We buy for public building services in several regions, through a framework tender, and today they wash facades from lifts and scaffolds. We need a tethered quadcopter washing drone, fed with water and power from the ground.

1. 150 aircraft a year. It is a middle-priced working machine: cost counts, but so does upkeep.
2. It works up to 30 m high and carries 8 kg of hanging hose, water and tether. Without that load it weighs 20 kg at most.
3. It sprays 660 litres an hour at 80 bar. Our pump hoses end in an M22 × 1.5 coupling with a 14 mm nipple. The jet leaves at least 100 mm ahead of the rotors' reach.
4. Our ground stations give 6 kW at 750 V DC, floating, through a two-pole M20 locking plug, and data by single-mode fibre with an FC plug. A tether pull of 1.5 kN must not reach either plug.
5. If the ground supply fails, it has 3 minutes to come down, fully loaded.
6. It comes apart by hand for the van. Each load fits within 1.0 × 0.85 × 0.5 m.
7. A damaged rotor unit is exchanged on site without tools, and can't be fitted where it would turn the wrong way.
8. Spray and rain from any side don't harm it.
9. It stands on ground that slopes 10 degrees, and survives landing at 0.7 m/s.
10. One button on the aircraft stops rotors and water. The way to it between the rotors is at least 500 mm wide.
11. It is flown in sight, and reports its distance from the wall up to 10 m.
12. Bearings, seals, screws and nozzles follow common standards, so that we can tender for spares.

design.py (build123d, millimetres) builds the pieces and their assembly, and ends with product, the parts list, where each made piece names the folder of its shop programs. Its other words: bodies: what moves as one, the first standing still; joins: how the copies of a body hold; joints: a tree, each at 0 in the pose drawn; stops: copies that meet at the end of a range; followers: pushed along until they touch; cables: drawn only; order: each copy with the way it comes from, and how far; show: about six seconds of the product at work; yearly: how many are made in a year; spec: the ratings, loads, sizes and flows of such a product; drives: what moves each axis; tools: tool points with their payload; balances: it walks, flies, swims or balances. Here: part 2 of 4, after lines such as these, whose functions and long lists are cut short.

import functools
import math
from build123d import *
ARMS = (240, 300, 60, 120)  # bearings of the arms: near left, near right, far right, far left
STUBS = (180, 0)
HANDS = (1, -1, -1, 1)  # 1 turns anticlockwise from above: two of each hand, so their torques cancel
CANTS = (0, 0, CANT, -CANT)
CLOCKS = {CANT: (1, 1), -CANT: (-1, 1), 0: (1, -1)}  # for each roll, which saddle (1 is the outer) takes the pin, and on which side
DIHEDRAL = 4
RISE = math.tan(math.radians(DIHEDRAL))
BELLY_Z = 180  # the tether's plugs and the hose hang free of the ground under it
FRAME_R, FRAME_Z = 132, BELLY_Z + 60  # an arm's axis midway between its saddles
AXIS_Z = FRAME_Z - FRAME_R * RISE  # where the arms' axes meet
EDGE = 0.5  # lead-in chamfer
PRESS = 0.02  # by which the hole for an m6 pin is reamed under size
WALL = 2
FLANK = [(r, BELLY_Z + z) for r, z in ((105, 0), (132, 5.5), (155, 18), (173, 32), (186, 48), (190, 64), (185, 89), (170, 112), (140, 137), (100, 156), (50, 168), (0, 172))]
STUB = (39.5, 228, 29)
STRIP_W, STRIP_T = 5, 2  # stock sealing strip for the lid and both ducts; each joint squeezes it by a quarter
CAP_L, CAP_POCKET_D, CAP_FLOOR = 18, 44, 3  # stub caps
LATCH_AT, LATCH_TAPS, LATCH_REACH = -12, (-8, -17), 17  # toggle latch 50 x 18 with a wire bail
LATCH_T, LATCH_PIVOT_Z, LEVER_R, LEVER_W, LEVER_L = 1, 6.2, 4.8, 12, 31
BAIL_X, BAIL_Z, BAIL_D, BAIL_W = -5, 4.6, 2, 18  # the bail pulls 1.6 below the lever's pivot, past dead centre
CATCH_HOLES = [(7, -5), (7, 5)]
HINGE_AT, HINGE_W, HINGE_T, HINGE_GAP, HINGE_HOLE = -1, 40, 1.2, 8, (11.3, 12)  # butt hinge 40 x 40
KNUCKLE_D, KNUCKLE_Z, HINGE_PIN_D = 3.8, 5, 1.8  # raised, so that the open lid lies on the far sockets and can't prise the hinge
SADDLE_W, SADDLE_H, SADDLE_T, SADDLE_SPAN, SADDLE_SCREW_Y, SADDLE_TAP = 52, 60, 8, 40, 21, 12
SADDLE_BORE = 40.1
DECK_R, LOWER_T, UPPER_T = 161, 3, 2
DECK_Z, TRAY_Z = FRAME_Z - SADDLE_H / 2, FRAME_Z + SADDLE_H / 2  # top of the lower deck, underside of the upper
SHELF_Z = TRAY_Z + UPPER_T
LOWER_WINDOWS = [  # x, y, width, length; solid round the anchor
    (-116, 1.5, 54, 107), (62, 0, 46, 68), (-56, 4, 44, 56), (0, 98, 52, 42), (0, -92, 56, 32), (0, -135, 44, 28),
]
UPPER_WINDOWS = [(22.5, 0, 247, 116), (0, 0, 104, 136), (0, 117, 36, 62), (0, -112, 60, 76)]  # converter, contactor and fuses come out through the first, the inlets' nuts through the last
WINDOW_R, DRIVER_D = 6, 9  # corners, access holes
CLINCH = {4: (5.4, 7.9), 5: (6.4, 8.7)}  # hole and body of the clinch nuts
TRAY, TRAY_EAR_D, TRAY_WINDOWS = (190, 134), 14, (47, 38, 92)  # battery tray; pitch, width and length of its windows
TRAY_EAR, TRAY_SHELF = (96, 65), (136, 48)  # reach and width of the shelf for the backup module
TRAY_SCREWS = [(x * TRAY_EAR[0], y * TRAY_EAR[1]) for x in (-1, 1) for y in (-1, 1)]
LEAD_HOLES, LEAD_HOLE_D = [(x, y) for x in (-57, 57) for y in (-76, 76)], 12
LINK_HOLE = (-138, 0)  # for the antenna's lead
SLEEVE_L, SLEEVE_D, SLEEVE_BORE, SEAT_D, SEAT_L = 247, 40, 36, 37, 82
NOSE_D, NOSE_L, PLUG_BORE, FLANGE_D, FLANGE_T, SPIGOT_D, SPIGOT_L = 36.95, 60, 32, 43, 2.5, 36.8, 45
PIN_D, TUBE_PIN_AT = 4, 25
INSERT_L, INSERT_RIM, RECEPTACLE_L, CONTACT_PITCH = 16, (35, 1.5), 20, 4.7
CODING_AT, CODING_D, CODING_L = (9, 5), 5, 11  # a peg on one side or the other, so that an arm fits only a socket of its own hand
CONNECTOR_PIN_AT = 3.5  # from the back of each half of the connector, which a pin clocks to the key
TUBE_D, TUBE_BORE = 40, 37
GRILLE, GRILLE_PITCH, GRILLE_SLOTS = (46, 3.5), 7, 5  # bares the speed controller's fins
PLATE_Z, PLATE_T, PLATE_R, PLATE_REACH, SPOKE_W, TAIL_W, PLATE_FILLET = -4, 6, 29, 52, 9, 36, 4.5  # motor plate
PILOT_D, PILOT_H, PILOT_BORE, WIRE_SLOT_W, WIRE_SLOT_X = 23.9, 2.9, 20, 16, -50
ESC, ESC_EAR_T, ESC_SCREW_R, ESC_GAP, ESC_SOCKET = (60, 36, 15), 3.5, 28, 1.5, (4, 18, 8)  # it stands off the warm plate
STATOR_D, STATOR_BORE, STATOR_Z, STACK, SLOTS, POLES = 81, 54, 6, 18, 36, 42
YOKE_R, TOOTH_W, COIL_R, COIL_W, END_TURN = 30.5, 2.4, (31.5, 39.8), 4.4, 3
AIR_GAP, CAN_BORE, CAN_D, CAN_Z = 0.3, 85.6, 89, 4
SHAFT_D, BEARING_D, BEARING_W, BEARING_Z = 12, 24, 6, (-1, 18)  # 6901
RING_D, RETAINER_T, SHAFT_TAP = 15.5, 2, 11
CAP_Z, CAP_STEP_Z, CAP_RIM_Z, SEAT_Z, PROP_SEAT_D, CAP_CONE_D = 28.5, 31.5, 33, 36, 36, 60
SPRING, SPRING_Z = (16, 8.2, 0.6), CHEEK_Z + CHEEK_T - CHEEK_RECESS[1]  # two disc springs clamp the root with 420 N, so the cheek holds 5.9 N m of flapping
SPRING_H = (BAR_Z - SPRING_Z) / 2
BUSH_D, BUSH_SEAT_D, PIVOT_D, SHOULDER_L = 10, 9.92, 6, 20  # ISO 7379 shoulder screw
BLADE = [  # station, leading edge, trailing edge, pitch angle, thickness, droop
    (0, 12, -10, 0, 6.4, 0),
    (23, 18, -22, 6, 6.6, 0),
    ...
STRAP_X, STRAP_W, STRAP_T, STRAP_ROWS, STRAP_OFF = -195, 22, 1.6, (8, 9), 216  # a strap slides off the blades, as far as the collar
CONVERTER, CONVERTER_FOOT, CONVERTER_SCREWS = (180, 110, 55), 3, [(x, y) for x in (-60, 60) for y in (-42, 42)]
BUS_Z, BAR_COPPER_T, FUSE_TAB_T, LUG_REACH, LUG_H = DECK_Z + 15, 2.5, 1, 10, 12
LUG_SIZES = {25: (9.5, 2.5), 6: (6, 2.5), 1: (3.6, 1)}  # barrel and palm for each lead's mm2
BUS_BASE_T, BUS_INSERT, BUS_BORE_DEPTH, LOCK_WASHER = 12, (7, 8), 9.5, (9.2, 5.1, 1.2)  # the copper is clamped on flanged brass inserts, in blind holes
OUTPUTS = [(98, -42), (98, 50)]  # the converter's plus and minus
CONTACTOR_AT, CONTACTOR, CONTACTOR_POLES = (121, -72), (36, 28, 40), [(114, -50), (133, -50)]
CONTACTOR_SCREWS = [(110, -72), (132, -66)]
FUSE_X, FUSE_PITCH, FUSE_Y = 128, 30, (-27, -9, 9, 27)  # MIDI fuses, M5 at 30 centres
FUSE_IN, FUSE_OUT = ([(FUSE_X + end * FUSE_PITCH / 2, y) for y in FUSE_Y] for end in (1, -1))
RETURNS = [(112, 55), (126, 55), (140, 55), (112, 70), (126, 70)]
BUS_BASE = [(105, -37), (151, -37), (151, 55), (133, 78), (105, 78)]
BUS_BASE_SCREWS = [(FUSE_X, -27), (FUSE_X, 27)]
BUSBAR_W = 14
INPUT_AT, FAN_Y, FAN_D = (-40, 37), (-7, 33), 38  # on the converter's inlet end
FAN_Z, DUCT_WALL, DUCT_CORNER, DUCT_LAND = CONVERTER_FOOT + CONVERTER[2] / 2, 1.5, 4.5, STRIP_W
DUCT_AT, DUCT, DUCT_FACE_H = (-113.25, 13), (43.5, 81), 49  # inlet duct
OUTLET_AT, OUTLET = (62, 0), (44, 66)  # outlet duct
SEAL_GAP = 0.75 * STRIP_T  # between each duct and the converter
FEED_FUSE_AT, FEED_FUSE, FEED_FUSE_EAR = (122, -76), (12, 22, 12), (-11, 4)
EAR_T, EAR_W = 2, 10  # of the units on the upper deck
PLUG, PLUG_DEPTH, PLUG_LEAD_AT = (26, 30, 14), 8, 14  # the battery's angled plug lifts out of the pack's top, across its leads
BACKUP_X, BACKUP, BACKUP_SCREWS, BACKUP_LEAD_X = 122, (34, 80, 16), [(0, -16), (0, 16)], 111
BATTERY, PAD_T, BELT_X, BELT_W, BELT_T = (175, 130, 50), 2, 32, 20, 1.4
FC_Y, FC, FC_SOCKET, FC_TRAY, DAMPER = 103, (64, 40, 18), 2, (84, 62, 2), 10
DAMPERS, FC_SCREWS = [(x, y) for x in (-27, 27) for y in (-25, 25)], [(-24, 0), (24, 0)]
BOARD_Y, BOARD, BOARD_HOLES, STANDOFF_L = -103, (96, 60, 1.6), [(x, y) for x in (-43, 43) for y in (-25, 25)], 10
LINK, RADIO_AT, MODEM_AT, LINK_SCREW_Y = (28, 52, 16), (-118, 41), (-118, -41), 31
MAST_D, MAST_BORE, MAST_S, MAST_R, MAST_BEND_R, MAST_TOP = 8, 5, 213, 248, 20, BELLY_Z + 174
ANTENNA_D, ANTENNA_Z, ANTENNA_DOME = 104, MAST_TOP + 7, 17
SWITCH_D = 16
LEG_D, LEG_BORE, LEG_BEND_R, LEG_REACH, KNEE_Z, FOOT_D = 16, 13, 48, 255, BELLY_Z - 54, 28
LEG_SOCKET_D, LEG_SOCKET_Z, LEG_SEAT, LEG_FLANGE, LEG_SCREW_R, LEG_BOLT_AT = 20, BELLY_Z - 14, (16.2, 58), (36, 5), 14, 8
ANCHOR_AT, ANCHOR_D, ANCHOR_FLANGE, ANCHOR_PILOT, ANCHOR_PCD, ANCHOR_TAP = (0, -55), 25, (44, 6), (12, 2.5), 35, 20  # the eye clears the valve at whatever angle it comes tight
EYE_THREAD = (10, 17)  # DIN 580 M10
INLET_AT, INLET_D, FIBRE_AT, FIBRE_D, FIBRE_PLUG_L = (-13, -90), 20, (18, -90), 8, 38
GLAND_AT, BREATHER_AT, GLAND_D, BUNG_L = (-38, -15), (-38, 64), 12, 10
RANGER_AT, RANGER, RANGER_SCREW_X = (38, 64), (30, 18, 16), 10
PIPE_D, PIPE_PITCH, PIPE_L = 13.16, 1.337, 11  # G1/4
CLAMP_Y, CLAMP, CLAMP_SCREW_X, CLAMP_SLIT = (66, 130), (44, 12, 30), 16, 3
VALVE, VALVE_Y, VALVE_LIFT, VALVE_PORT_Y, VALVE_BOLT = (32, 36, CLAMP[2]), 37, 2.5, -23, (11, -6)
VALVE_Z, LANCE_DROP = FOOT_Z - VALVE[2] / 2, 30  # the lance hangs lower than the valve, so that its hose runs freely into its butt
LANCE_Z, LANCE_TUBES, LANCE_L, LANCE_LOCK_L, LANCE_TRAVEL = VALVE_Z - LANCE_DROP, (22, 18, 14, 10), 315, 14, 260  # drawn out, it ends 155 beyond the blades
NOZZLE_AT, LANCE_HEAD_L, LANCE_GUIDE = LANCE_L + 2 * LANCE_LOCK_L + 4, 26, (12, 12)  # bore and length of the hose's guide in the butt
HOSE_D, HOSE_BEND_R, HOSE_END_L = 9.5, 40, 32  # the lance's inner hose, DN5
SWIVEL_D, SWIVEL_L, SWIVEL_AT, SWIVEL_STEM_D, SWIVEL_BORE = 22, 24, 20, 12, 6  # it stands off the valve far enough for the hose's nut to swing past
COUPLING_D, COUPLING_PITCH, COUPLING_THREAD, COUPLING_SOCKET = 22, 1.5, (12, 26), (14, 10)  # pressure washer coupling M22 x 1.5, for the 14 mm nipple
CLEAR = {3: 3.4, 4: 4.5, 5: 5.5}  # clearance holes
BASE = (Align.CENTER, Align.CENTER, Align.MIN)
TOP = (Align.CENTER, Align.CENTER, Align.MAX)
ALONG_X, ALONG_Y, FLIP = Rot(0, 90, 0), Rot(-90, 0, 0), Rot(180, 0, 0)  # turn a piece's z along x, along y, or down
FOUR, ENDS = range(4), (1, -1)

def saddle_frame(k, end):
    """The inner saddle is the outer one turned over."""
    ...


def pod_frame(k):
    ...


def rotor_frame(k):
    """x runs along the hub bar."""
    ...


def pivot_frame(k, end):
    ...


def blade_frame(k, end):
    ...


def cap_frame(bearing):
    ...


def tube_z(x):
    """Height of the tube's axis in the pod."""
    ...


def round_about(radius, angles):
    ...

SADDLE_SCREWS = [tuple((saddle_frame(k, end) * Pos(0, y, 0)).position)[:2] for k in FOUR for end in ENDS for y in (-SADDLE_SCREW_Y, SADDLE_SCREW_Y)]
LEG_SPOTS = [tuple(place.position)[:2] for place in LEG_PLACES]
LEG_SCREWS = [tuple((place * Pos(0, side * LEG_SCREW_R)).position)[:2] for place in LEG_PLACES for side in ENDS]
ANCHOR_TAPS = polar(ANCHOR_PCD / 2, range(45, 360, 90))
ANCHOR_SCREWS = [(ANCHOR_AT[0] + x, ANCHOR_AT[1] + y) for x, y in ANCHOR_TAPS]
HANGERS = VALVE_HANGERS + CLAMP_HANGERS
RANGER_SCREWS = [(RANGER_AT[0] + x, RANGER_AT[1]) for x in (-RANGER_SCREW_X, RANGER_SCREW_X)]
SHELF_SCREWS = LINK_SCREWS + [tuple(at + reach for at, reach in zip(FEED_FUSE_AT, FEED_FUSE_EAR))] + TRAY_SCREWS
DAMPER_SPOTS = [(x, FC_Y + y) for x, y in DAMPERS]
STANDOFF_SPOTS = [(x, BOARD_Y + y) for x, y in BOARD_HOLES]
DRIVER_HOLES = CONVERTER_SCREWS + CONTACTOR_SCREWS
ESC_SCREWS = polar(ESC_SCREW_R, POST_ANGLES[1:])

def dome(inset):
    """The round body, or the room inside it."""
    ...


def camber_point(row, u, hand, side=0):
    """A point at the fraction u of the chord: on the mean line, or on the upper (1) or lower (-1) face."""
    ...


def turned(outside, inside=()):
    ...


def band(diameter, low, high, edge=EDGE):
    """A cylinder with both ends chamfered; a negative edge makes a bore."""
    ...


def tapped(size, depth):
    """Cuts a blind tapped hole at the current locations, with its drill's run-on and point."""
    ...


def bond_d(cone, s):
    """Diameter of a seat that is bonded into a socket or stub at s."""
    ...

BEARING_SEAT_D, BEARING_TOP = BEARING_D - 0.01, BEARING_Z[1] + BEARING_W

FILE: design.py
SPACERS = {  # outside, bore, length
    "inner": (RING_D, SHAFT_D + 0.1, BEARING_Z[1] - BEARING_Z[0] - BEARING_W),
    "outer": (BEARING_D - 0.1, PILOT_BORE + 1, BEARING_Z[1] - BEARING_Z[0] - BEARING_W),
    "cap": (RING_D, SHAFT_D + 0.1, CAP_Z - BEARING_TOP),
    "retainer": (RING_D, 5.3, RETAINER_T),
}


def sleeve_ring(outside, bore, length):
    with BuildPart() as ring:
        Cylinder(outside / 2, length, align=BASE)
        Hole(bore / 2)
    return ring.part


def make_inner_spacer():
    return sleeve_ring(*SPACERS["inner"])


def make_outer_spacer():
    return sleeve_ring(*SPACERS["outer"])


def make_cap_spacer():
    return sleeve_ring(*SPACERS["cap"])


def make_retainer():
    return sleeve_ring(*SPACERS["retainer"])


# ================================================================ frame
SADDLE_BORE_Z = SADDLE_SPAN / 2 * RISE
SADDLE_MOUTHS = [Pos(end * SADDLE_T / 2, 0, SADDLE_BORE_Z + end * SADDLE_T / 2 * RISE) * Rot(0, end * 90, 0) for end in ENDS]
SADDLE_TAPS = [Pos(0, y, 0) * side * Pos(0, 0, SADDLE_H / 2) for side in (Location(), FLIP) for y in (-SADDLE_SCREW_Y, SADDLE_SCREW_Y)]


def make_saddle():
    with BuildPart() as saddle:
        Box(SADDLE_T, SADDLE_W, SADDLE_H)
        with Locations((0, 0, SADDLE_BORE_Z)):
            with Locations(Rot(0, 90 - DIHEDRAL, 0)):
                Cylinder(SADDLE_BORE / 2, 2 * SADDLE_T, mode=Mode.SUBTRACT)
            with Locations(ALONG_Y):
                Cylinder((PIN_D - PRESS) / 2, SADDLE_W, mode=Mode.SUBTRACT)
        with Locations(*SADDLE_MOUTHS):
            Cone(SADDLE_BORE / 2 - EDGE, SADDLE_BORE / 2 + EDGE, 2 * EDGE, align=TOP, mode=Mode.SUBTRACT)
        with Locations(*SADDLE_TAPS):
            tapped(4, SADDLE_TAP)
    return saddle.part


def deck_outline(windows, holes):
    with BuildSketch() as outline:
        Circle(DECK_R)
        for x, y, width, length in windows:
            with Locations((x, y)):
                RectangleRounded(width, length, WINDOW_R, mode=Mode.SUBTRACT)
        with round_about(FRAME_R, ARMS):
            RectangleRounded(SADDLE_SPAN - 2 * SADDLE_T, 2 * SADDLE_SCREW_Y - 8, WINDOW_R, mode=Mode.SUBTRACT)
        for spots, diameter in holes + [(SADDLE_SCREWS, CLEAR[4])]:
            with Locations(*spots):
                Circle(diameter / 2, mode=Mode.SUBTRACT)
    return outline.sketch


def make_lower_deck():
    holes = [
        (DRIVER_HOLES + BUS_BASE_SCREWS + ANCHOR_SCREWS, CLEAR[4]), (HANGERS, CLINCH[5][0]), ([ANCHOR_AT], ANCHOR_PILOT[0] + 0.2), (LEG_SPOTS, LEG_SOCKET_D + 0.2), (RANGER_SCREWS, DRIVER_D),
    ]
    with BuildPart() as deck:
        extrude(deck_outline(LOWER_WINDOWS, holes), amount=LOWER_T)
    return deck.part


def make_upper_deck():
    holes = [(DAMPER_SPOTS + STANDOFF_SPOTS, CLEAR[3]), (LEG_SCREWS, CLEAR[4]), (SHELF_SCREWS, CLINCH[4][0]), (LEAD_HOLES + [LINK_HOLE], LEAD_HOLE_D), (RETURNS[3:], DRIVER_D)]
    with BuildPart() as deck:
        extrude(deck_outline(UPPER_WINDOWS, holes), amount=UPPER_T)
    return deck.part


def make_battery_tray():
    """Bridges the upper deck's opening, and lifts out through the hatch."""
    with BuildPart() as tray:
        with BuildSketch():
            Rectangle(*TRAY)
            RectangleRounded(*TRAY_SHELF, WINDOW_R, align=(Align.MIN, Align.CENTER))
            with GridLocations(2 * TRAY_EAR[0], 0, 2, 1):
                SlotCenterToCenter(2 * TRAY_EAR[1], TRAY_EAR_D, rotation=90)
            with GridLocations(TRAY_WINDOWS[0], 0, 3, 1):
                RectangleRounded(*TRAY_WINDOWS[1:], WINDOW_R, mode=Mode.SUBTRACT)
            with GridLocations(2 * BELT_X, TRAY[1], 2, 2):  # notches for the belts
                RectangleRounded(BELT_W + 1.2, TRAY[1] - BATTERY[1], 0.5, mode=Mode.SUBTRACT)
            with Locations(*TRAY_SCREWS):
                Circle(CLEAR[4] / 2, mode=Mode.SUBTRACT)
            with Locations((BACKUP_X, 0)), Locations(*BACKUP_SCREWS):
                Circle(CLEAR[3] / 2, mode=Mode.SUBTRACT)
        extrude(amount=UPPER_T)
    return tray.part


DUCT_FACE = Pos(DUCT_AT[0] + DUCT[0] / 2, DUCT_AT[1], DECK_Z + FAN_Z) * ALONG_X  # z looks at the fans
OUTLET_FACE = Pos(*OUTLET_AT, DECK_Z + CONVERTER_FOOT - SEAL_GAP)


def mouth(size):
    return [side - 2 * DUCT_LAND for side in size]


def make_air_duct():
    """Leads outside air from the belly's left slots to the converter's fans, and keeps its spray out of the hull."""
    top = DECK_Z + FAN_Z + DUCT_FACE_H / 2
    with BuildPart() as duct:
        with Locations(DUCT_FACE):
            Box(DUCT_FACE_H, DUCT[1], DUCT_CORNER, align=TOP)
        for inset, mode in ((0, Mode.ADD), (DUCT_WALL, Mode.SUBTRACT)):
            with BuildSketch(Plane.XY.offset(BELLY_Z)), Locations(DUCT_AT):
                RectangleRounded(DUCT[0] - 2 * inset, DUCT[1] - 2 * inset, DUCT_CORNER - inset)
            extrude(amount=top - inset - BELLY_Z, mode=mode)
        with Locations(DUCT_FACE):
            Box(*mouth((DUCT_FACE_H, DUCT[1])), DUCT_CORNER, align=TOP, mode=Mode.SUBTRACT)
        add(dome(WALL + 0.1), mode=Mode.INTERSECT)
    return duct.part


def make_outlet_duct():
    """Leads the converter's wet exhaust straight down to the belly's right slots. Its top is z = 0."""
    height = OUTLET_FACE.position.Z - BELLY_Z - WALL - 0.1
    with BuildPart() as duct:
        with BuildSketch():
            RectangleRounded(*OUTLET, DUCT_CORNER)
            Rectangle(*mouth(OUTLET), mode=Mode.SUBTRACT)
        extrude(amount=-height)
        with BuildSketch(Plane.XY.offset(-DUCT_WALL)):
            RectangleRounded(*[side - 2 * DUCT_WALL for side in OUTLET], DUCT_CORNER - DUCT_WALL)
        extrude(amount=-height, mode=Mode.SUBTRACT)
    return duct.part


def duct_seal(size):
    """Four lengths of strip, butted, with the outer corners snipped round."""
    with BuildPart() as seal:
        with BuildSketch():
            RectangleRounded(*size, DUCT_CORNER)
            Rectangle(*mouth(size), mode=Mode.SUBTRACT)
        extrude(amount=STRIP_T)
    return seal.part


def make_inlet_seal():
    return duct_seal((DUCT_FACE_H, DUCT[1]))


def make_outlet_seal():
    return duct_seal(OUTLET)


def make_battery_pad():
    with BuildPart() as pad:
        with BuildSketch():
            RectangleRounded(BATTERY[0] - 6, BATTERY[1] - 6, WINDOW_R)
            RectangleRounded(BATTERY[0] - 30, BATTERY[1] - 30, WINDOW_R, mode=Mode.SUBTRACT)
        extrude(amount=PAD_T)
    return pad.part


def make_controller_tray():
    with BuildPart() as tray:
        with BuildSketch():
            RectangleRounded(*FC_TRAY[:2], WINDOW_R)
            RectangleRounded(30, 30, WINDOW_R, mode=Mode.SUBTRACT)
            with Locations(*DAMPERS, *FC_SCREWS):
                Circle(CLEAR[3] / 2, mode=Mode.SUBTRACT)
        extrude(amount=FC_TRAY[2])
    return tray.part


CAP_OUTSIDE = [(bond_d(STUB, STUB[1] - CAP_L), -CAP_L), (bond_d(STUB, STUB[1]), 0), (bond_d(STUB, STUB[1]) - 4, 1.5)]
MAST_CAP_INSIDE = [(MAST_BORE - 1, -CAP_L), (MAST_BORE - 1, MAST_S - STUB[1]), (MAST_D + 0.1, MAST_S - STUB[1]), (MAST_D + 0.1, 1.5)]  # the shoulder keeps the lead off the tube's edge
SWITCH_CAP_INSIDE = [(CAP_POCKET_D, -CAP_L), (CAP_POCKET_D, 1.5 - CAP_FLOOR), (SWITCH_D + 0.2, 1.5 - CAP_FLOOR), (SWITCH_D + 0.2, 1.5)]


def make_mast_cap():
    return turned(CAP_OUTSIDE, MAST_CAP_INSIDE)


def make_switch_cap():
    return turned(CAP_OUTSIDE, SWITCH_CAP_INSIDE)


def bent(corners, radius, diameter, bore=0):
    with BuildPart() as rod:
        with BuildLine():
            path = FilletPolyline(*corners, radius=radius)
        with BuildSketch(Plane(corners[0], z_dir=Vector(corners[1]) - Vector(corners[0]))):
            Circle(diameter / 2)
            if bore:
                Circle(bore / 2, mode=Mode.SUBTRACT)
        sweep(path=path)
    return rod.part


MAST_RUN = MAST_R - MAST_S * math.cos(math.radians(DIHEDRAL))
MAST_FOOT = Rot(0, 0, STUBS[0]) * Pos(MAST_R - MAST_RUN, 0, AXIS_Z + (MAST_R - MAST_RUN) * RISE)
MAST_PATH = [(0, 0, 0), (MAST_RUN, 0, MAST_RUN * RISE), (MAST_RUN, 0, MAST_TOP - MAST_FOOT.position.Z)]


def make_mast():
    return bent(MAST_PATH, MAST_BEND_R, MAST_D, MAST_BORE)


# ================================================================ under the belly
LEG_PATH = [(0, 0, LEG_SOCKET_Z + LEG_SEAT[1]), (0, 0, KNEE_Z), (LEG_REACH, 0, FOOT_D / 2)]
LEG_BOLT = Pos(0, 0, LEG_SOCKET_Z + LEG_BOLT_AT) * ALONG_Y
LEG_END = Pos(LEG_PATH[-1]) * Rot(0, -math.degrees(math.atan2(LEG_REACH, KNEE_Z - FOOT_D / 2)), 0)  # z runs back up the leg
LEG_BOLT_HOLE = 5.1


def make_leg():
    """A tube bent soft and hardened afterwards, which springs on landing."""
    with BuildPart() as leg:
        add(bent(LEG_PATH, LEG_BEND_R, LEG_D, LEG_BORE))
        with Locations(LEG_BOLT):
            Cylinder(LEG_BOLT_HOLE / 2, 2 * LEG_D, mode=Mode.SUBTRACT)
    return leg.part


LEG_SOCKET_L = TRAY_Z - LEG_SOCKET_Z
LEG_SOCKET_OUTSIDE = [
    *band(LEG_SOCKET_D, 0, LEG_SOCKET_L, 0.8)[:2], (LEG_SOCKET_D, LEG_SOCKET_L - LEG_FLANGE[1]), (LEG_FLANGE[0], LEG_SOCKET_L - LEG_FLANGE[1]), *band(LEG_FLANGE[0], 0, LEG_SOCKET_L)[2:],
]
LEG_SOCKET_INSIDE = [*band(LEG_SEAT[0], 0, LEG_SEAT[1], -EDGE)[:2], LEG_SEAT, (0, LEG_SEAT[1])]
LEG_POCKET = (16, 41)  # lightens the top, and leaves a web that keeps water out


def make_leg_socket():
    """Screwed under the upper deck and bonded in the lower, so that the two take the leg's moment as a couple. The leg's bolt is outside the hull."""
    with BuildPart() as socket:
        add(turned(LEG_SOCKET_OUTSIDE, LEG_SOCKET_INSIDE + [(0, LEG_SOCKET_L)]))
        with Locations((0, 0, LEG_SOCKET_L)):
            Cylinder(LEG_POCKET[0] / 2, LEG_POCKET[1], align=TOP, mode=Mode.SUBTRACT)
            with round_about(LEG_SCREW_R, (90, 270)):
                Cylinder(4 / 2, LEG_FLANGE[1], align=TOP, mode=Mode.SUBTRACT)
        with Locations(Pos(0, 0, LEG_BOLT_AT) * ALONG_Y):
            Cylinder(LEG_BOLT_HOLE / 2, LEG_FLANGE[0], mode=Mode.SUBTRACT)
    return socket.part


ANCHOR_L = DECK_Z - LOWER_T - BELLY_Z + 1  # stands proud of the belly, so that the shell takes none of the pull
ANCHOR_OUTSIDE = [
    *band(ANCHOR_D, -ANCHOR_L, 0)[:2], (ANCHOR_D, -ANCHOR_FLANGE[1]), (ANCHOR_FLANGE[0], -ANCHOR_FLANGE[1]), (ANCHOR_FLANGE[0], 0), (ANCHOR_PILOT[0], 0), *band(ANCHOR_PILOT[0], 0, ANCHOR_PILOT[1])[2:],
]


def make_anchor_post():
    """Pilots in the lower deck, whose underside is z = 0, is screwed to it, and takes the tether's eye."""
    with BuildPart() as post:
        add(turned(ANCHOR_OUTSIDE))
        with Locations(*ANCHOR_TAPS):
            Cylinder(4 / 2, ANCHOR_FLANGE[1], align=TOP, mode=Mode.SUBTRACT)
        with Locations(Pos(0, 0, -ANCHOR_L) * FLIP):
            tapped(EYE_THREAD[0], ANCHOR_TAP)
    return post.part


CLAMP_BORE = LANCE_TUBES[0] + 0.04


def make_lance_clamp():
    """A slit block. Both screws hang it from the deck, and the one across the slit draws it shut."""
    with BuildPart() as clamp:
        Box(*CLAMP)
        with Locations(ALONG_Y):
            Cylinder(CLAMP_BORE / 2, CLAMP[1], mode=Mode.SUBTRACT)
        Box(CLAMP[0], CLAMP[1], CLAMP_SLIT, align=(Align.MIN, Align.CENTER, Align.CENTER), mode=Mode.SUBTRACT)
        with Locations((-CLAMP_SCREW_X, 0), (CLAMP_SCREW_X, 0)):
            Hole(CLEAR[5] / 2)
    return clamp.part


# ================================================================ busbars and board
def bus_base_outline():
    with BuildSketch() as outline:
        Polygon(*BUS_BASE, align=None)
        fillet(outline.vertices(), 4)
    return outline.sketch


BUS_TERMINALS = FUSE_IN + FUSE_OUT + RETURNS


def make_bus_base():
    with BuildPart() as base:
        extrude(bus_base_outline(), amount=BUS_BASE_T, dir=(0, 0, 1))
        with Locations(*BUS_BASE_SCREWS):
            Hole(4 / 2)
        with Locations(*[(x, y, BUS_BASE_T) for x, y in BUS_TERMINALS]):
            Cylinder(BUS_INSERT[0] / 2, BUS_BORE_DEPTH, align=TOP, mode=Mode.SUBTRACT)
    return base.part


def busbar(runs, holes):
    """A flat copper bar along runs between terminals."""
    with BuildPart() as bar:
        with BuildSketch():
            for start, end in runs:
                SlotCenterPoint((Vector(start) + Vector(end)) / 2, end, BUSBAR_W)
            with Locations(*holes):
                Circle(CLEAR[5] / 2, mode=Mode.SUBTRACT)
        extrude(amount=BAR_COPPER_T)
    return bar.part


def make_feed_bar():
    return busbar([(OUTPUTS[0], CONTACTOR_POLES[0])], [OUTPUTS[0], CONTACTOR_POLES[0]])


def make_plus_bar():
    knee = (FUSE_IN[0][0], FUSE_IN[0][1] - 13)
    return busbar([(CONTACTOR_POLES[1], knee), (knee, FUSE_IN[-1])], [CONTACTOR_POLES[1], *FUSE_IN])


def make_minus_bar():
    return busbar([(OUTPUTS[1], RETURNS[0]), (RETURNS[0], RETURNS[2]), (RETURNS[0], RETURNS[3]), (RETURNS[1], RETURNS[4])], [OUTPUTS[1], *RETURNS])


def make_control_board():
    with BuildPart() as board:
        with BuildSketch():
            Rectangle(*BOARD[:2])
            with Locations(*BOARD_HOLES):
                Circle(3.2 / 2, mode=Mode.SUBTRACT)
        extrude(amount=BOARD[2])
    return board.part


# ================================================================ bought: fasteners
HEADS = {  # diameter and height of the head, size of its socket
    "ISO4762": {3: (5.5, 3, 2.5), 5: (8.5, 5, 4)},
    "ISO7380": {3: (5.7, 1.65, 2), 4: (7.6, 2.2, 2.5), 5: (9.5, 2.75, 3)},
    "ISO7045": {3: (5.6, 2.4, 2)},
    "ISO10642": {3: (6.7, 1.86, 2), 4: (9, 2.48, 2.5)},
    "TAPPING": {2.9: (5.5, 2.4, 2)},
}


@functools.cache
def screw(standard, size, length):
    head, height, socket = HEADS[standard][size]
    with BuildPart() as part:
        with BuildSketch(Plane.XZ):
            with BuildLine():
                shank = [(0, -length), (0.38 * size, -length), (size / 2, 0.12 * size - length)]
                if standard == "ISO10642":
                    Polyline(*shank, (size / 2, -height), (head / 2, 0), (0, 0), close=True)
                elif standard == "ISO4762":
                    Polyline(*shank, (size / 2, 0), (head / 2, 0), (head / 2, 0.9 * height), (0.45 * head, height), (0, height), close=True)
                else:
                    rim = (0.15 if standard == "ISO7380" else 0.45) * height
                    Polyline((0.28 * head, height), (0, height), *shank, (size / 2, 0), (head / 2, 0), (head / 2, rim))
                    RadiusArc((head / 2, rim), (0.28 * head, height), -0.55 * head)
            make_face()
        revolve(axis=Axis.Z)
        with BuildSketch(Plane.XY.offset(0 if standard == "ISO10642" else height)):
            if standard in ("ISO7045", "TAPPING"):
                Rectangle(1.4 * socket, 0.7)
                Rectangle(0.7, 1.4 * socket)
            else:
                RegularPolygon(socket / 2, 6, major_radius=False)
        extrude(amount=-0.55 * height, mode=Mode.SUBTRACT)
    return part.part


@functools.cache
def nut(size, across, height, collar=0):
    with BuildPart() as part:
        with BuildSketch():
            RegularPolygon(across / 2, 6, major_radius=False)
        extrude(amount=height)
        if collar:
            with Locations((0, 0, height)):
                Cone(0.47 * across, 0.4 * across, collar, align=BASE)
        Hole(size / 2)
    return part.part


@functools.cache
def dowel(diameter, length):
    return turned(band(diameter, 0, length, diameter / 10))


def make_pivot_screw():
    with BuildPart() as part:
        add(turned([(4, -9.5), (5, -9), (5, 0), (PIVOT_D - 0.02, 0), (PIVOT_D - 0.02, SHOULDER_L), (10, SHOULDER_L), (10, SHOULDER_L + 4), (9, SHOULDER_L + 4.5)]))
        with BuildSketch(Plane.XY.offset(SHOULDER_L + 4.5)):
            RegularPolygon(1.5, 6, major_radius=False)
        extrude(amount=-2.4, mode=Mode.SUBTRACT)
    return part.part


def o_ring(bore, cord):
    with BuildPart() as ring:
        Torus((bore + cord) / 2, cord / 2)
    return ring.part


def make_eye_bolt():
    size, length = EYE_THREAD
    with BuildPart() as bolt:
        add(turned([(size - 2, -length), (size, 1 - length), (size, 0), (25, 0), (25, 3.4), (5.6, 7.5)]))
        with Locations(Pos(0, 0, 22.5) * ALONG_Y):
            Torus(17.5, 5)
    return bolt.part


def make_disc_spring():
    """As fitted, with its inner rim on z = 0."""
    outside, bore, thick = SPRING
    return turned([(outside, SPRING_H - thick), (outside, SPRING_H)], [(bore, 0), (bore, thick)])


def make_bus_insert():
    """Knurled; the base's top is z = 0."""
    (diameter, length), flange = BUS_INSERT, BUS_Z - DECK_Z - BUS_BASE_T
    return turned([*band(diameter + 0.04, -length, 0)[:2], (diameter + 0.04, 0), (10, 0), (10, flange)], [(5, -length), (5, flange)])


def make_foot():
    """A rubber ball on the leg's end, which is z = 0."""
    with BuildPart() as foot:
        Sphere(FOOT_D / 2)
        Cylinder(LEG_D / 2 + 2, FOOT_D - 4, align=BASE)
        Cylinder(LEG_D / 2 - 0.2, FOOT_D, align=BASE, mode=Mode.SUBTRACT)
    return foot.part


def make_bung():
    return turned(band(DRIVER_D + 0.4, 0, BUNG_L, 0.8))


def make_breather():
    with BuildPart() as breather:
        add(turned([(GLAND_D - 1.4, -7), (GLAND_D, -6.3), (GLAND_D, 3), (15, 3), (15, 5), (12, 6)]))
        add(nut(GLAND_D / 2, 15, 3))
    return breather.part


def make_gland():
    with BuildPart() as gland:
        add(turned([(GLAND_D - 1.4, -7), (GLAND_D, -6.3), (GLAND_D, 4.5), (14.5, 4.5), (14.5, 11), (9, 14)]))
        add(nut(GLAND_D / 2, 15, 3.5))
        Hole(3.4 / 2)
    return gland.part


def clinch_nut(size):
    shank, body = CLINCH[size]
    return turned([(shank, -0.9), (shank, 0), (body, 0), (body, 2)], [(size, -0.9), (size, 2)])


def make_grommet():
    """For a 12 mm hole; the deck's underside is z = 0."""
    with BuildPart() as grommet:
        with Locations((0, 0, -1), (0, 0, UPPER_T + 1)):
            Cylinder(LEAD_HOLE_D / 2 + 2, 2)
        fillet(grommet.edges(), 0.8)
        Cylinder(LEAD_HOLE_D / 2, UPPER_T, align=BASE)
        Hole(8 / 2)
    return grommet.part


def make_damper():
    with BuildPart() as damper:
        add(turned([(DAMPER, 0), (DAMPER, 1.5), (DAMPER - 1.5, DAMPER / 2), (DAMPER, DAMPER - 1.5), (DAMPER, DAMPER)]))
        with Locations(Pos(0, 0, DAMPER), FLIP):
            Hole(3 / 2, 4.6)
    return damper.part


# ================================================================ bought: latch and hinge
LEVER_WEB_Z, LATCH_BOSS_H = LATCH_PIVOT_Z + LEVER_R - LATCH_T, 4.5


def make_latch_base():
    """Screwed on from inside the shell. The shut lever rests on its rear post."""
    width, ear = LEVER_W - 2 * LATCH_T - 0.3, LEVER_R - LATCH_T - 0.3
    with BuildPart() as base:
        with Locations((ear, 0, 0)):
            Box(ear + 21, width, LATCH_T, align=(Align.MAX, Align.CENTER, Align.MIN))
        with BuildSketch(Plane.XZ):  # two ears carry the pivot
            with Locations((0, LATCH_PIVOT_Z)):
                Circle(ear)
                Rectangle(2 * ear, LATCH_PIVOT_Z, align=(Align.CENTER, Align.MAX))
        extrude(amount=width / 2, both=True)
        with Locations((0, 0, LATCH_T)):
            Box(3 * ear, width - 2 * LATCH_T, 12, align=BASE, mode=Mode.SUBTRACT)
        for x, height in zip(LATCH_TAPS, (LATCH_BOSS_H, LEVER_WEB_Z)):
            with Locations((x, 0)):
                Cylinder(3, height, align=BASE)
                Hole(3 / 2)
        with Locations(Pos(0, 0, LATCH_PIVOT_Z) * ALONG_Y):
            Cylinder(1.25, LEVER_W + 1.4)
            with Locations(*[(0, 0, side * (LEVER_W / 2 + 0.4)) for side in ENDS]):
                Cylinder(2, 0.6)
    return base.part

def make_latch_lever():
    top, inside = LEVER_WEB_Z + LATCH_T, LEVER_W - 2 * LATCH_T
    with BuildPart() as lever:
        with BuildSketch(Plane.XZ):
            for spot, radius in (((0, LATCH_PIVOT_Z), LEVER_R), ((BAIL_X, BAIL_Z), BAIL_D), ((9 - LEVER_L, LEVER_WEB_Z), LATCH_T)):
                with Locations(spot):
                    Circle(radius)
            make_hull()
        extrude(amount=LEVER_W / 2, both=True)
        with Locations((0, 0, LEVER_WEB_Z)):
            Box(80, inside, 20, align=TOP, mode=Mode.SUBTRACT)
        Box(10, inside, 30, align=(Align.MIN, Align.CENTER, Align.CENTER), mode=Mode.SUBTRACT)
        with BuildSketch(Plane.XZ), Locations((10 - LEVER_L, top)):  # the finger tab
            Polygon((0, 0), (-5, 0), (-10, 2), (-10, 1), (-5, -LATCH_T), (0, -LATCH_T), align=None)
        extrude(amount=LEVER_W / 2, both=True)
        for x, z, radius in ((0, LATCH_PIVOT_Z, 1.3), (BAIL_X, BAIL_Z, BAIL_D / 2 + 0.05)):
            with Locations(Pos(x, 0, z) * ALONG_Y):
                Cylinder(radius, 2 * LEVER_W, mode=Mode.SUBTRACT)
    return lever.part


def make_latch_bail():
    back, front, side = BAIL_X - BAIL_D / 2, LATCH_REACH + BAIL_D / 2, (BAIL_W - BAIL_D) / 2
    with BuildPart() as bail:
        add(bent([(back, -side, BAIL_Z), (front, -side, BAIL_Z), (front, side, BAIL_Z), (back, side, BAIL_Z)], 1.3 * BAIL_D, BAIL_D))
        with Locations(*[Pos(BAIL_X, end * side, BAIL_Z) * Rot(end * 90, 0, 0) for end in ENDS]):  # its ends turn in through the lever
            Cylinder(BAIL_D / 2 - 0.05, side - LEVER_W / 2 + LATCH_T, align=BASE)
    return bail.part


def make_catch_plate():
    curl = BAIL_Z + BAIL_D / 4
    with BuildPart() as plate:
        with BuildSketch(), Locations((5, 0)):
            RectangleRounded(12, BAIL_W, 1.5)
            with Locations(*[(x - 5, y) for x, y in CATCH_HOLES]):
                Circle(3.2 / 2, mode=Mode.SUBTRACT)
        extrude(amount=LATCH_T)
        with BuildSketch(Plane.XZ):  # the hook curls over the bail
            with Locations((BAIL_D, curl)):
                Circle(BAIL_D + LATCH_T)
                Circle(BAIL_D, mode=Mode.SUBTRACT)
                Rectangle(2 * BAIL_D, 2 * BAIL_D, align=(Align.MAX, Align.MIN), mode=Mode.INTERSECT)
            Rectangle(LATCH_T, curl, align=(Align.MAX, Align.MIN))
        extrude(amount=9.5 / 2, both=True)
    return plate.part


def hinge_leaf(side, knuckles):
    pitch = HINGE_W / 3
    with BuildPart() as leaf:
        with Locations((side * (HINGE_W + HINGE_GAP) / 4, 0, 0)):
            Box((HINGE_W - HINGE_GAP) / 2, HINGE_W, HINGE_T, align=BASE)
        for n in knuckles:
            with BuildSketch(Plane.XZ.offset(-n * pitch)):  # the leaf rises into its knuckle
                Polygon(*[(side * x, z) for x, z in ((0.2, KNUCKLE_Z - 1.7), (HINGE_GAP / 2, 0.3), (HINGE_GAP / 2 + 1, 0.3), (HINGE_GAP / 2 + 1, HINGE_T), (0.8, KNUCKLE_Z))], align=None)
                with Locations((0, KNUCKLE_Z)):
                    Circle(KNUCKLE_D / 2)
            extrude(amount=(pitch - 0.15 * (n == 0)) / 2, both=True)
        with Locations(*[(side * HINGE_HOLE[0], y * HINGE_HOLE[1]) for y in ENDS]):
            Hole(3.3 / 2)
        with Locations(Pos(0, 0, KNUCKLE_Z) * ALONG_Y):
            Cylinder(HINGE_PIN_D / 2 + 0.03 * (side > 0), HINGE_W, mode=Mode.ADD if side < 0 else Mode.SUBTRACT)
    return leaf.part


# ================================================================ bought: motor parts, arm contacts, straps
def make_stator_core():
    with BuildPart() as core:
        with BuildSketch(Plane.XY.offset(STATOR_Z)):
            Circle(YOKE_R)
            with PolarLocations(YOKE_R - 1, SLOTS):
                Rectangle(STATOR_D / 2 - YOKE_R + 0.97, TOOTH_W, align=(Align.MIN, Align.CENTER))
            Circle(STATOR_BORE / 2, mode=Mode.SUBTRACT)
        extrude(amount=STACK)
    return core.part


def make_stator_winding():
    with BuildPart() as coil:
        with BuildSketch(Plane.YZ.offset(COIL_R[0])), Locations((0, STATOR_Z + STACK / 2)):
            SlotOverall(STACK + 2 * END_TURN, COIL_W, rotation=90)
            Rectangle(TOOTH_W, STACK, mode=Mode.SUBTRACT)
        extrude(amount=COIL_R[1] - COIL_R[0])
    with BuildPart() as winding:
        with PolarLocations(0, SLOTS):
            add(coil.part)
        with Locations((0, 0, STATOR_Z - END_TURN - 1)):  # the ring that joins the coils into three phases
            add(sleeve_ring(2 * COIL_R[1] - 2, 2 * COIL_R[0] + 2, 1.6))
    return winding.part


def make_magnet_ring():
    with BuildPart() as magnets:
        with BuildSketch(Plane.XY.offset(STATOR_Z)):
            Circle(CAN_BORE / 2 - 0.02)
            Circle(STATOR_D / 2 + AIR_GAP, mode=Mode.SUBTRACT)
            with PolarLocations(STATOR_D / 2 + AIR_GAP, POLES):
                Rectangle(2.6, 1, mode=Mode.SUBTRACT)
        extrude(amount=STACK)
    return magnets.part


ESC_PHASE_X = 11


def make_speed_controller():
    """The motor plate's underside is z = 0."""
    middle = -ESC_GAP - ESC[2] / 2
    with BuildPart() as esc:
        with BuildSketch(Plane.XY.offset(-ESC_GAP)):
            RectangleRounded(*ESC[:2], 3)
        extrude(amount=-ESC[2])
        with BuildSketch(Plane.XY.offset(-ESC_GAP)):
            for spot in ESC_SCREWS:
                SlotCenterPoint(Vector(spot) * 0.75, spot, 7)
        extrude(amount=-ESC_EAR_T)
        with Locations(*ESC_SCREWS):
            Cylinder(3.2, ESC_GAP, align=TOP)
            Hole(CLEAR[3] / 2)
        with Locations((0, 0, -ESC_GAP - ESC[2])), GridLocations(0, GRILLE_PITCH, 1, GRILLE_SLOTS):  # cooling grooves
            Box(*GRILLE, 2, align=BASE, mode=Mode.SUBTRACT)
        with Locations(Pos(-ESC[0] / 2, 0, middle), Pos(ESC_PHASE_X, ESC[1] / 2, middle) * Rot(0, 0, -90)):  # sockets for supply and signal, and for the phases
            Box(*ESC_SOCKET, align=(Align.MAX, Align.CENTER, Align.CENTER))
    return esc.part


CONTACTS = [((0, -CONTACT_PITCH), 4, 9), ((0, CONTACT_PITCH), 4, 9), ((-6, -3), 1.5, 6), ((-7, 0), 1.5, 6), ((-6, 3), 1.5, 6)]  # place, diameter, length


def connector_pins(hand):
    return CONTACTS + [((CODING_AT[0], hand * CODING_AT[1]), CODING_D, CODING_L)]


def clocking_groove(back):
    """Cuts the groove for the pin into a half of the arm's connector."""
    with Locations((-PLUG_BORE / 2, 0, back)):
        Box(8.4, PIN_D + 0.05, 2 * CONNECTOR_PIN_AT + PIN_D + 1, mode=Mode.SUBTRACT)


def make_arm_insert(hand):
    with BuildPart() as insert:
        add(turned([(INSERT_RIM[0], -INSERT_RIM[1]), (INSERT_RIM[0], 0), (PLUG_BORE - 0.1, 0), *band(PLUG_BORE - 0.1, 0, INSERT_L)[2:]]))
        clocking_groove(INSERT_L)
        for spot, diameter, length in connector_pins(hand):
            with Locations((*spot, -INSERT_RIM[1])):
                add(turned([(diameter / 2, -length), (diameter, diameter / 4 - length), (diameter, 0)]))
    return insert.part


def make_arm_receptacle(hand):
    """Its sprung contacts float in their holes."""
    with BuildPart() as receptacle:
        add(turned(band(SEAT_D - 0.1, 0, RECEPTACLE_L, 0.3)))
        clocking_groove(0)
        for spot, diameter, length in connector_pins(hand):
            with Locations((*spot, RECEPTACLE_L)):
                CounterSinkHole(diameter / 2 + 0.25, diameter / 2 + 0.7, length + 1, 90)
    return receptacle.part


def make_blade_strap(k):
    """Hook-and-loop, drawn round the tube and the folded blades of arm k, with its tab on top."""
    hand, edges = HANDS[k], (STRAP_X + STRAP_W / 2, STRAP_X - STRAP_W / 2)

    def spot(end, x, u):
        near, far = ((pod_frame(k).inverse() * blade_frame(k, end) * Pos(camber_point(BLADE[row], u, hand))).position for row in STRAP_ROWS)
        point = near + (far - near) * (x - near.X) / (far.X - near.X)
        return point.Y, point.Z

    rounds = [((0, tube_z(x)), TUBE_D / 2 + 0.1) for x in edges]
    rounds += [(spot(end, x, u), radius) for x in edges for end, u, radius in ((-hand, 0.03, 1.5), (hand, 0.97, 1.7), (hand, 0.03, 1.5), (hand, 0.3, 1.8))]
    tab_from, tab_to = (Vector(0, *spot(hand, edges[0], u)) for u in (0.3, 0.97))
    run = (tab_to - tab_from).normalized()
    with BuildPart() as strap:
        with BuildSketch(Plane(tab_from, x_dir=run, z_dir=Vector(hand, 0, 0).cross(run)).offset(2.2)), Locations((14, 0)):
            SlotOverall(46, STRAP_W - 1)
        extrude(amount=1.6 * STRAP_T)
        for grow, mode in ((STRAP_T, Mode.ADD), (0, Mode.SUBTRACT)):
            with BuildSketch(Plane.YZ):
                add(taut_round(rounds, grow))
            extrude(amount=STRAP_W / 2, both=True, mode=mode)
        with Locations(Pos(0, 0, tube_z(STRAP_X)) * Rot(0, 90 - DIHEDRAL, 0)):  # its first turn keeps it on the tube
            Cylinder(TUBE_D / 2 + STRAP_T, STRAP_W - 4)
            Cylinder(TUBE_D / 2 + 0.05, STRAP_W - 4, mode=Mode.SUBTRACT)
    return strap.part


def taut_round(rounds, grow):
    with BuildSketch() as outline:
        make_hull([Edge.make_circle(radius + grow).moved(Pos(*centre)) for centre, radius in rounds])
    return outline.sketch


# ================================================================ bought: power and avionics
def cased(size, corner, screws, thread, depth):
    """A unit's case on z = 0, with tapped holes in its underside."""
    with BuildPart() as case:
        with BuildSketch():
            RectangleRounded(*size[:2], corner)
        extrude(amount=size[2])
        chamfer(case.faces().sort_by(Axis.Z)[-1].edges(), corner / 3)
        with Locations(*screws):
            Cylinder(thread / 2, depth, align=BASE, mode=Mode.SUBTRACT)
    return case.part


def eared(size, screws):
    """A unit's case on z = 0, with an ear for each screw."""
    with BuildPart() as case:
        with BuildSketch():
            RectangleRounded(*size[:2], 2)
        extrude(amount=size[2])
        with BuildSketch():
            for x, y in screws:
                SlotCenterPoint((x / 2, y if x else y / 2), (x, y), EAR_W)
            with Locations(*screws):
                Circle(CLEAR[4] / 2, mode=Mode.SUBTRACT)
        extrude(amount=EAR_T)
    return case.part


def make_feed_fuse():
    return eared(FEED_FUSE, [FEED_FUSE_EAR])


def make_converter():
    """Potted. Its fans blow through a closed channel of fins, which opens again in its underside."""
    length, width, height = CONVERTER
    with BuildPart() as unit:
        with Locations((0, 0, CONVERTER_FOOT)):
            Box(*CONVERTER, align=BASE)
            with Locations(*[(length / 2, y) for x, y in OUTPUTS]):
                Box(14, 12, BUS_Z - DECK_Z - CONVERTER_FOOT, align=(Align.MIN, Align.CENTER, Align.MIN))
        with Locations(*CONVERTER_SCREWS):
            Cylinder(7, CONVERTER_FOOT, align=BASE)
            Cylinder(4 / 2, 11, align=BASE, mode=Mode.SUBTRACT)
        with Locations(*[(x, y, BUS_Z - DECK_Z) for x, y in OUTPUTS]):
            Hole(5 / 2)
        with BuildSketch(Plane.XY.offset(CONVERTER_FOOT + height)):  # panels and screws of the cover
            with GridLocations(0, 33, 1, 3):
                RectangleRounded(length - 24, 27, 3)
            with GridLocations(57, width - 8, 4, 2):
                Circle(2.2)
        extrude(amount=-0.8, mode=Mode.SUBTRACT)
        with BuildSketch(Plane.YZ.offset(-length / 2)), Locations(*[(y, FAN_Z) for y in FAN_Y]):  # two fans
            Circle(FAN_D / 2)
            Circle(8, mode=Mode.SUBTRACT)
            with PolarLocations(13, 7):
                Rectangle(14, 3, rotation=25, mode=Mode.SUBTRACT)
        extrude(amount=8, mode=Mode.SUBTRACT)
        with Locations((*OUTLET_AT, CONVERTER_FOOT)), GridLocations(0, 7, 1, 8):  # outlet between the fins
            Box(mouth(OUTLET)[0], 5.5, 20, align=BASE, mode=Mode.SUBTRACT)
        with Locations(Pos(-length / 2, *INPUT_AT) * ALONG_X):
            Box(22, 22, 2, align=TOP)
            Cylinder(8, 10, align=TOP)
    return unit.part


def make_contactor():
    with BuildPart() as unit:
        with Locations(CONTACTOR_AT):
            add(cased(CONTACTOR, 4, [(x - CONTACTOR_AT[0], y - CONTACTOR_AT[1]) for x, y in CONTACTOR_SCREWS], 4, 11))
        with Locations(*[(x, y - 1.5) for x, y in CONTACTOR_POLES]):
            Box(12, 16, BUS_Z - DECK_Z, align=BASE)
        with Locations(*[(x, y, BUS_Z - DECK_Z) for x, y in CONTACTOR_POLES]):
            Hole(5 / 2, 14.5)
    return unit.part


def make_fuse():
    with BuildPart() as fuse:
        with BuildSketch():
            RectangleRounded(FUSE_PITCH + 11, 12, 3)
            with GridLocations(FUSE_PITCH, 0, 2, 1):
                Circle(5.4 / 2, mode=Mode.SUBTRACT)
        extrude(amount=FUSE_TAB_T)
        with Locations((0, 0, -2)):
            Box(14, 14, 8, align=BASE)
    return fuse.part


def make_lug(section):
    """A flag terminal for a lead of so many mm2: the barrel stands up beside the screw."""
    barrel, palm = LUG_SIZES[section]
    with BuildPart() as lug:
        with BuildSketch():
            Circle(9.6 / 2)
            Rectangle(LUG_REACH, barrel - 0.4, align=(Align.MIN, Align.CENTER))
            Circle(5.4 / 2, mode=Mode.SUBTRACT)
        extrude(amount=palm)
        with Locations((LUG_REACH, 0)):
            Cylinder(barrel / 2, LUG_H, align=BASE)
    return lug.part


def make_backup_module():
    with BuildPart() as unit:
        add(cased(BACKUP, 3, BACKUP_SCREWS, 3, 6))
        with Locations((-5, 0, BACKUP[2])), GridLocations(4, 0, 4, 1):  # fins
            Box(2, BACKUP[1], 5, mode=Mode.SUBTRACT)
    return unit.part


def make_battery():
    with BuildPart() as pack:
        Box(*BATTERY, align=BASE)
        fillet(pack.edges().filter_by(Axis.X), 5)
        with Locations(Pos(0, 0, BATTERY[2]) * ALONG_X):
            Box(2 * PLUG_DEPTH, *[size - 0.04 for size in PLUG[1:]], mode=Mode.SUBTRACT)  # grips the plug
    return pack.part


def make_battery_plug():
    with BuildPart() as plug:
        Box(*PLUG, align=(Align.MIN, Align.CENTER, Align.CENTER))
        chamfer(plug.faces().sort_by(Axis.X)[-1].edges(), 1)
    return plug.part


def make_battery_belt():
    """Goes round the pack and its tray, whose underside is z = 0."""
    height = UPPER_T + PAD_T + BATTERY[2]
    with BuildPart() as belt:
        with BuildSketch(Plane.YZ) as loop:
            for grow, mode in ((BELT_T, Mode.ADD), (0, Mode.SUBTRACT)):
                with Locations((0, height / 2)):
                    Rectangle(BATTERY[1] + 2 * grow, height + 2 * grow, mode=mode)
            corners = loop.vertices().filter_by(lambda v: v.Y > height / 2)
            fillet(corners, 5)
        extrude(amount=BELT_W / 2, both=True)
    return belt.part


def make_flight_controller():
    with BuildPart() as unit:
        add(cased(FC, 4, FC_SCREWS, 3, 6))
        with BuildSketch(Plane.XY.offset(FC[2])):  # the sensors' housing
            RectangleRounded(32, 32, 3)
        extrude(amount=8, taper=3)
        with Locations(*[(side * FC[0] / 2, 0, FC[2] / 2 - 1) for side in ENDS], Pos(0, FC[1] / 2, FC[2] / 2 - 1) * Rot(0, 0, 90)):  # rows of sockets
            Box(2 * FC_SOCKET, FC[1] - 8, FC[2] - 5, mode=Mode.SUBTRACT)
    return unit.part


def make_link_unit():
    with BuildPart() as unit:
        add(eared(LINK, [(0, y * LINK_SCREW_Y) for y in ENDS]))
        with Locations((0, 0, LINK[2])), GridLocations(0, 4, 1, 4):
            Box(LINK[0], 2, 3, mode=Mode.SUBTRACT)
    return unit.part


def make_antenna():
    """z = 0 is its rim."""
    seat, radius = MAST_TOP - ANTENNA_Z, ANTENNA_D / 2
    with BuildPart() as antenna:
        with BuildSketch(Plane.XZ):
            with BuildLine():
                Polyline((0, ANTENNA_DOME), (0, seat), (MAST_D / 2 + 0.05, seat), (MAST_D / 2 + 0.05, seat - 14), (8, seat - 14), (10, seat), (radius - 5, -4), (radius, -2), (radius, 0))
                TangentArc((0, ANTENNA_DOME), (radius, 0), tangent=(1, 0))
            make_face()
        revolve(axis=Axis.Z)
    return antenna.part


def make_stop_switch():
    return turned([(12, -28), (12, -20), (SWITCH_D, -20), (SWITCH_D, 0), (22, 0), (22, 2), (20, 3), (15, 3), (15, 7), (13, 8)])


def make_tether_inlet():
    """The flange bears on the belly, and the mouth looks down."""
    with BuildPart() as inlet:
        add(turned([(INLET_D, -14), (INLET_D, -2.5), (27, -2.5), (27, 0), (INLET_D, 0), (INLET_D, 8), (17, 8), (17, 17)]))
        with Locations((0, 0, -14)):
            Cylinder(8, 10, align=BASE, mode=Mode.SUBTRACT)
            with Locations((-4, 0, 3), (4, 0, 3)):
                Cylinder(1.25, 7, align=BASE)
    return inlet.part


def make_fibre_adapter():
    return turned([(FIBRE_D, -9), (FIBRE_D, -2), (13, -2), (13, 0), (FIBRE_D, 0), (FIBRE_D, 8)], [(2.5, -9), (2.5, 8)])


def make_fibre_plug():
    """Screws on the adapter, whose end is z = 0."""
    return turned([(10, -3), (10, 8), (7, 10), (7, 16), (3.5, FIBRE_PLUG_L)], [(FIBRE_D, -3), (FIBRE_D, 0), (0, 0), (0, FIBRE_PLUG_L)])


def make_rangefinder():
    """Hangs under z = 0 and looks along y."""
    with BuildPart() as unit:
        add(FLIP * cased(RANGER, 2, [(x * RANGER_SCREW_X, 0) for x in ENDS], 3, 6))
        with Locations(*[Pos(x, RANGER[1] / 2, -RANGER[2] / 2) * ALONG_Y for x in (-6.5, 6.5)]):
            Cylinder(5, 2, mode=Mode.SUBTRACT)
    return unit.part


# ================================================================ bought: water
PLUNGER_D, PLUNGER_L, VALVE_SEAT, COIL_L = 9, 40, -16, 32
VALVE_INLET = Pos(VALVE[0] / 2, 0, VALVE_PORT_Y) * ALONG_X


def make_valve_body():
    """z runs along the lance, from the outlet's face; the inlet looks to the right, along x."""
    with BuildPart() as valve:
        Box(VALVE[0], VALVE[2], VALVE[1], align=TOP)
        with Locations((0, 0, -VALVE[1])):
            Cylinder(14, COIL_L, align=TOP)
        Cylinder(PIPE_D / 2, PIPE_L + 1, align=TOP, mode=Mode.SUBTRACT)
        Cylinder(2, -VALVE_SEAT, align=TOP, mode=Mode.SUBTRACT)
        with Locations((0, 0, VALVE_SEAT)):
            Cylinder(6.5, 13, align=TOP, mode=Mode.SUBTRACT)
            Cylinder(PLUNGER_D / 2 + 0.05, PLUNGER_L + VALVE_LIFT, align=TOP, mode=Mode.SUBTRACT)
        with Locations(VALVE_INLET):
            Cylinder(PIPE_D / 2, 8, align=TOP, mode=Mode.SUBTRACT)
            Cylinder(3, VALVE[0] / 2, align=TOP, mode=Mode.SUBTRACT)
        with Locations(*[Pos(side * VALVE_BOLT[0], 0, VALVE_BOLT[1]) * ALONG_Y for side in ENDS]):
            Cylinder(CLEAR[5] / 2, VALVE[2], mode=Mode.SUBTRACT)
    return valve.part


def make_hose_end():
    """Crimped on the lance's inner hose; z = 0 is the valve's face."""
    with BuildPart() as end:
        add(turned([*band(PIPE_D, -PIPE_L, 0, 0.9)[:2], (PIPE_D, 0), (HOSE_D + 3, 0), *band(HOSE_D + 3, 0, HOSE_END_L)[2:]]))
        add(nut(4, 17, 7))
        Hole(4 / 2)
    return end.part


def lance_stop(n):
    """Where the head of tube n ends, pushed in."""
    return LANCE_L + (n - 2) * LANCE_LOCK_L - LANCE_TRAVEL


def lance_tube(n):
    """Tube n of the telescope, pushed in; z = 0 is its butt. A head at its back stops on the twist lock of the tube round it.
    The inner hose is crimped in the tip tube's head, so the other tubes stay dry and the locks carry no pressure."""
    diameter, front = LANCE_TUBES[n], LANCE_L + n * LANCE_LOCK_L
    lock = front - LANCE_LOCK_L
    if n == 0:
        bore, length = LANCE_GUIDE
        outside, inside = band(diameter, 0, lock)[:2], [(diameter - 4, 0), (bore + 2, 2), (bore, length / 2), (bore, length), (diameter - 2, length)]
    else:
        stop, back = lance_stop(n), lance_stop(n) - LANCE_HEAD_L
        outside, inside = [(diameter + 1.9, back), (diameter + 1.9, stop), (diameter, stop)], [(diameter - 2, back)]
    if n + 1 < len(LANCE_TUBES):
        outside += [(diameter, lock), *band(diameter + 4, lock, front)]
        inside += [(diameter - 2, lock), (LANCE_TUBES[n + 1] + 0.1, lock), (LANCE_TUBES[n + 1] + 0.1, front)]
    else:
        outside += [(diameter, lock), (17, lock), (17, NOZZLE_AT), (PIPE_D, NOZZLE_AT), *band(PIPE_D, 0, NOZZLE_AT + PIPE_L, 0.9)[2:]]
        inside += [(diameter - 2, NOZZLE_AT + PIPE_L)]
    return turned(outside, inside)


def make_swivel_stem():
    """Screws into the valve, whose side is z = 0. The coupling turns between its hexagon and its head."""
    low, high = SWIVEL_AT - SWIVEL_L / 2 - 0.1, SWIVEL_AT + SWIVEL_L / 2 + 0.1
    with BuildPart() as stem:
        add(turned([*band(PIPE_D, -7, 0, 0.9)[:2], (PIPE_D, 0), (SWIVEL_STEM_D, 0), (SWIVEL_STEM_D, high), *band(SWIVEL_STEM_D + 5, high, high + 3)]))
        add(nut(SWIVEL_BORE, 19, low))
        with Locations((0, 0, SWIVEL_AT)):
            Cylinder(SWIVEL_BORE / 2, 2 * SWIVEL_AT, align=TOP, mode=Mode.SUBTRACT)
            with Locations(ALONG_Y):
                Cylinder(5 / 2, SWIVEL_D, mode=Mode.SUBTRACT)
    return stem.part


def make_hose_coupling():
    """Turns on the stem, along y. The ground pump's hose screws on its M22 x 1.5 end, and seals in the socket:
    it hangs plumb in flight, and trails backward on the ground."""
    (start, mouth_z), (socket, depth) = COUPLING_THREAD, COUPLING_SOCKET
    with BuildPart() as coupling:
        add(turned([(COUPLING_D - 3, 0), (COUPLING_D - 3, start), (COUPLING_D, start), *band(COUPLING_D, start, mouth_z, 1)[2:]]))
        with Locations(ALONG_Y):
            Cylinder(SWIVEL_D / 2, SWIVEL_L)
            Cylinder(SWIVEL_STEM_D / 2 + 0.05, SWIVEL_L, mode=Mode.SUBTRACT)
            Cylinder(SWIVEL_STEM_D / 2 + 2, SWIVEL_BORE + 1, mode=Mode.SUBTRACT)
        add(turned([(SWIVEL_BORE, 0), (SWIVEL_BORE, mouth_z - depth), (socket, mouth_z - depth), *band(socket, 0, mouth_z, -EDGE)[2:]]), mode=Mode.SUBTRACT)
    return coupling.part


def make_nozzle():
    """A flat fan of 15 degrees, 660 litres an hour at 80 bar."""
    with BuildPart() as nozzle:
        add(nut(PIPE_D, 17, PIPE_L + 1))
        with Locations((0, 0, PIPE_L + 1)):
            add(turned([(15, 0), (15, 9), (12, 12)], [(6, 0), (6, 7), (1.4, 9), (1.4, 12)]))
            with Locations((0, 0, 12)):
                Box(15, 1.8, 1.5, align=TOP, mode=Mode.SUBTRACT)
    return nozzle.part


# ================================================================ assembly
def spots_at(spots, z, turn=Location()):
    return [Pos(x, y, z) * turn for x, y in spots]


def in_pods(places):
    return [pod_frame(k) * place for k in FOUR for place in places]


def on_rotors(places):
    return [rotor_frame(k) * place for k in FOUR for place in places]


def on_pivots(*places):
    return [pivot_frame(k, end) * place for k in FOUR for end in ENDS for place in places]


def at_z(*heights):
    return [Pos(0, 0, z) for z in heights]


def belly_height(radius):
    (r0, z0), (r1, z1) = next(pair for pair in zip([(0, BELLY_Z)] + FLANK, FLANK) if pair[1][0] > radius)
    return z0 + (z1 - z0) * (radius - r0) / (r1 - r0)


def put(piece, places):
    return [place * piece for place in places]


BAR_TOP = BUS_Z + BAR_COPPER_T
LUGS = [  # terminal, height, the way that the barrel lies, mm2
    *[(spot, BUS_Z, 180, 6) for spot in FUSE_OUT],
    *[(spot, BAR_TOP, angle, section) for spot, angle, section in zip(RETURNS, (270, 270, 270, 90, 90), (6, 6, 25, 6, 1))],
    (CONTACTOR_POLES[0], BAR_TOP, 60, 25), (OUTPUTS[0], BAR_TOP, 270, 1), (OUTPUTS[1], BAR_TOP, 90, 6), (CONTACTOR_POLES[1], BAR_TOP, 0, 1),
]
LUG_PLACES = [Pos(*spot, z) * Rot(0, 0, angle) for spot, z, angle, section in LUGS]
LUGS_FOR = {size: [place for place, lug in zip(LUG_PLACES, LUGS) if lug[-1] == size] for size in LUG_SIZES}
TERMINALS = spots_at(FUSE_IN + FUSE_OUT, BAR_TOP + FUSE_TAB_T) + [Pos(*spot, z + LUG_SIZES[section][1]) for spot, z, angle, section in LUGS[4:]]
UNDER_DECK, PLATE_UNDER = DECK_Z - LOWER_T, PLATE_Z - PLATE_T
FC_Z = SHELF_Z + DAMPER + FC_TRAY[2]
VALVE_PLACE, LANCE_PLACE = (Pos(0, VALVE_Y, z) * ALONG_Y for z in (VALVE_Z, LANCE_Z))
SWIVEL_PLACE = VALVE_PLACE * VALVE_INLET
COUPLING_PLACE = SWIVEL_PLACE * Pos(0, 0, SWIVEL_AT) * ALONG_Y
NOZZLE_PLACE = LANCE_PLACE * Pos(0, 0, NOZZLE_AT)
SWITCH_PLACE = cap_frame(STUBS[1]) * Pos(0, 0, CAP_OUTSIDE[-1][1])
PAD_Z = SHELF_Z + UPPER_T
BATTERY_PLUG_PLACE = Pos(0, 0, PAD_Z + PAD_T + BATTERY[2] - PLUG_DEPTH) * Rot(0, -90, 0)
CLOCK_PINS = [saddle_frame(k, end) * Pos(0, side * SLEEVE_BORE / 2, SADDLE_BORE_Z) * Rot(-side * 90, 0, 0) for k in FOUR for end, side in [CLOCKS[CANTS[k]]]]
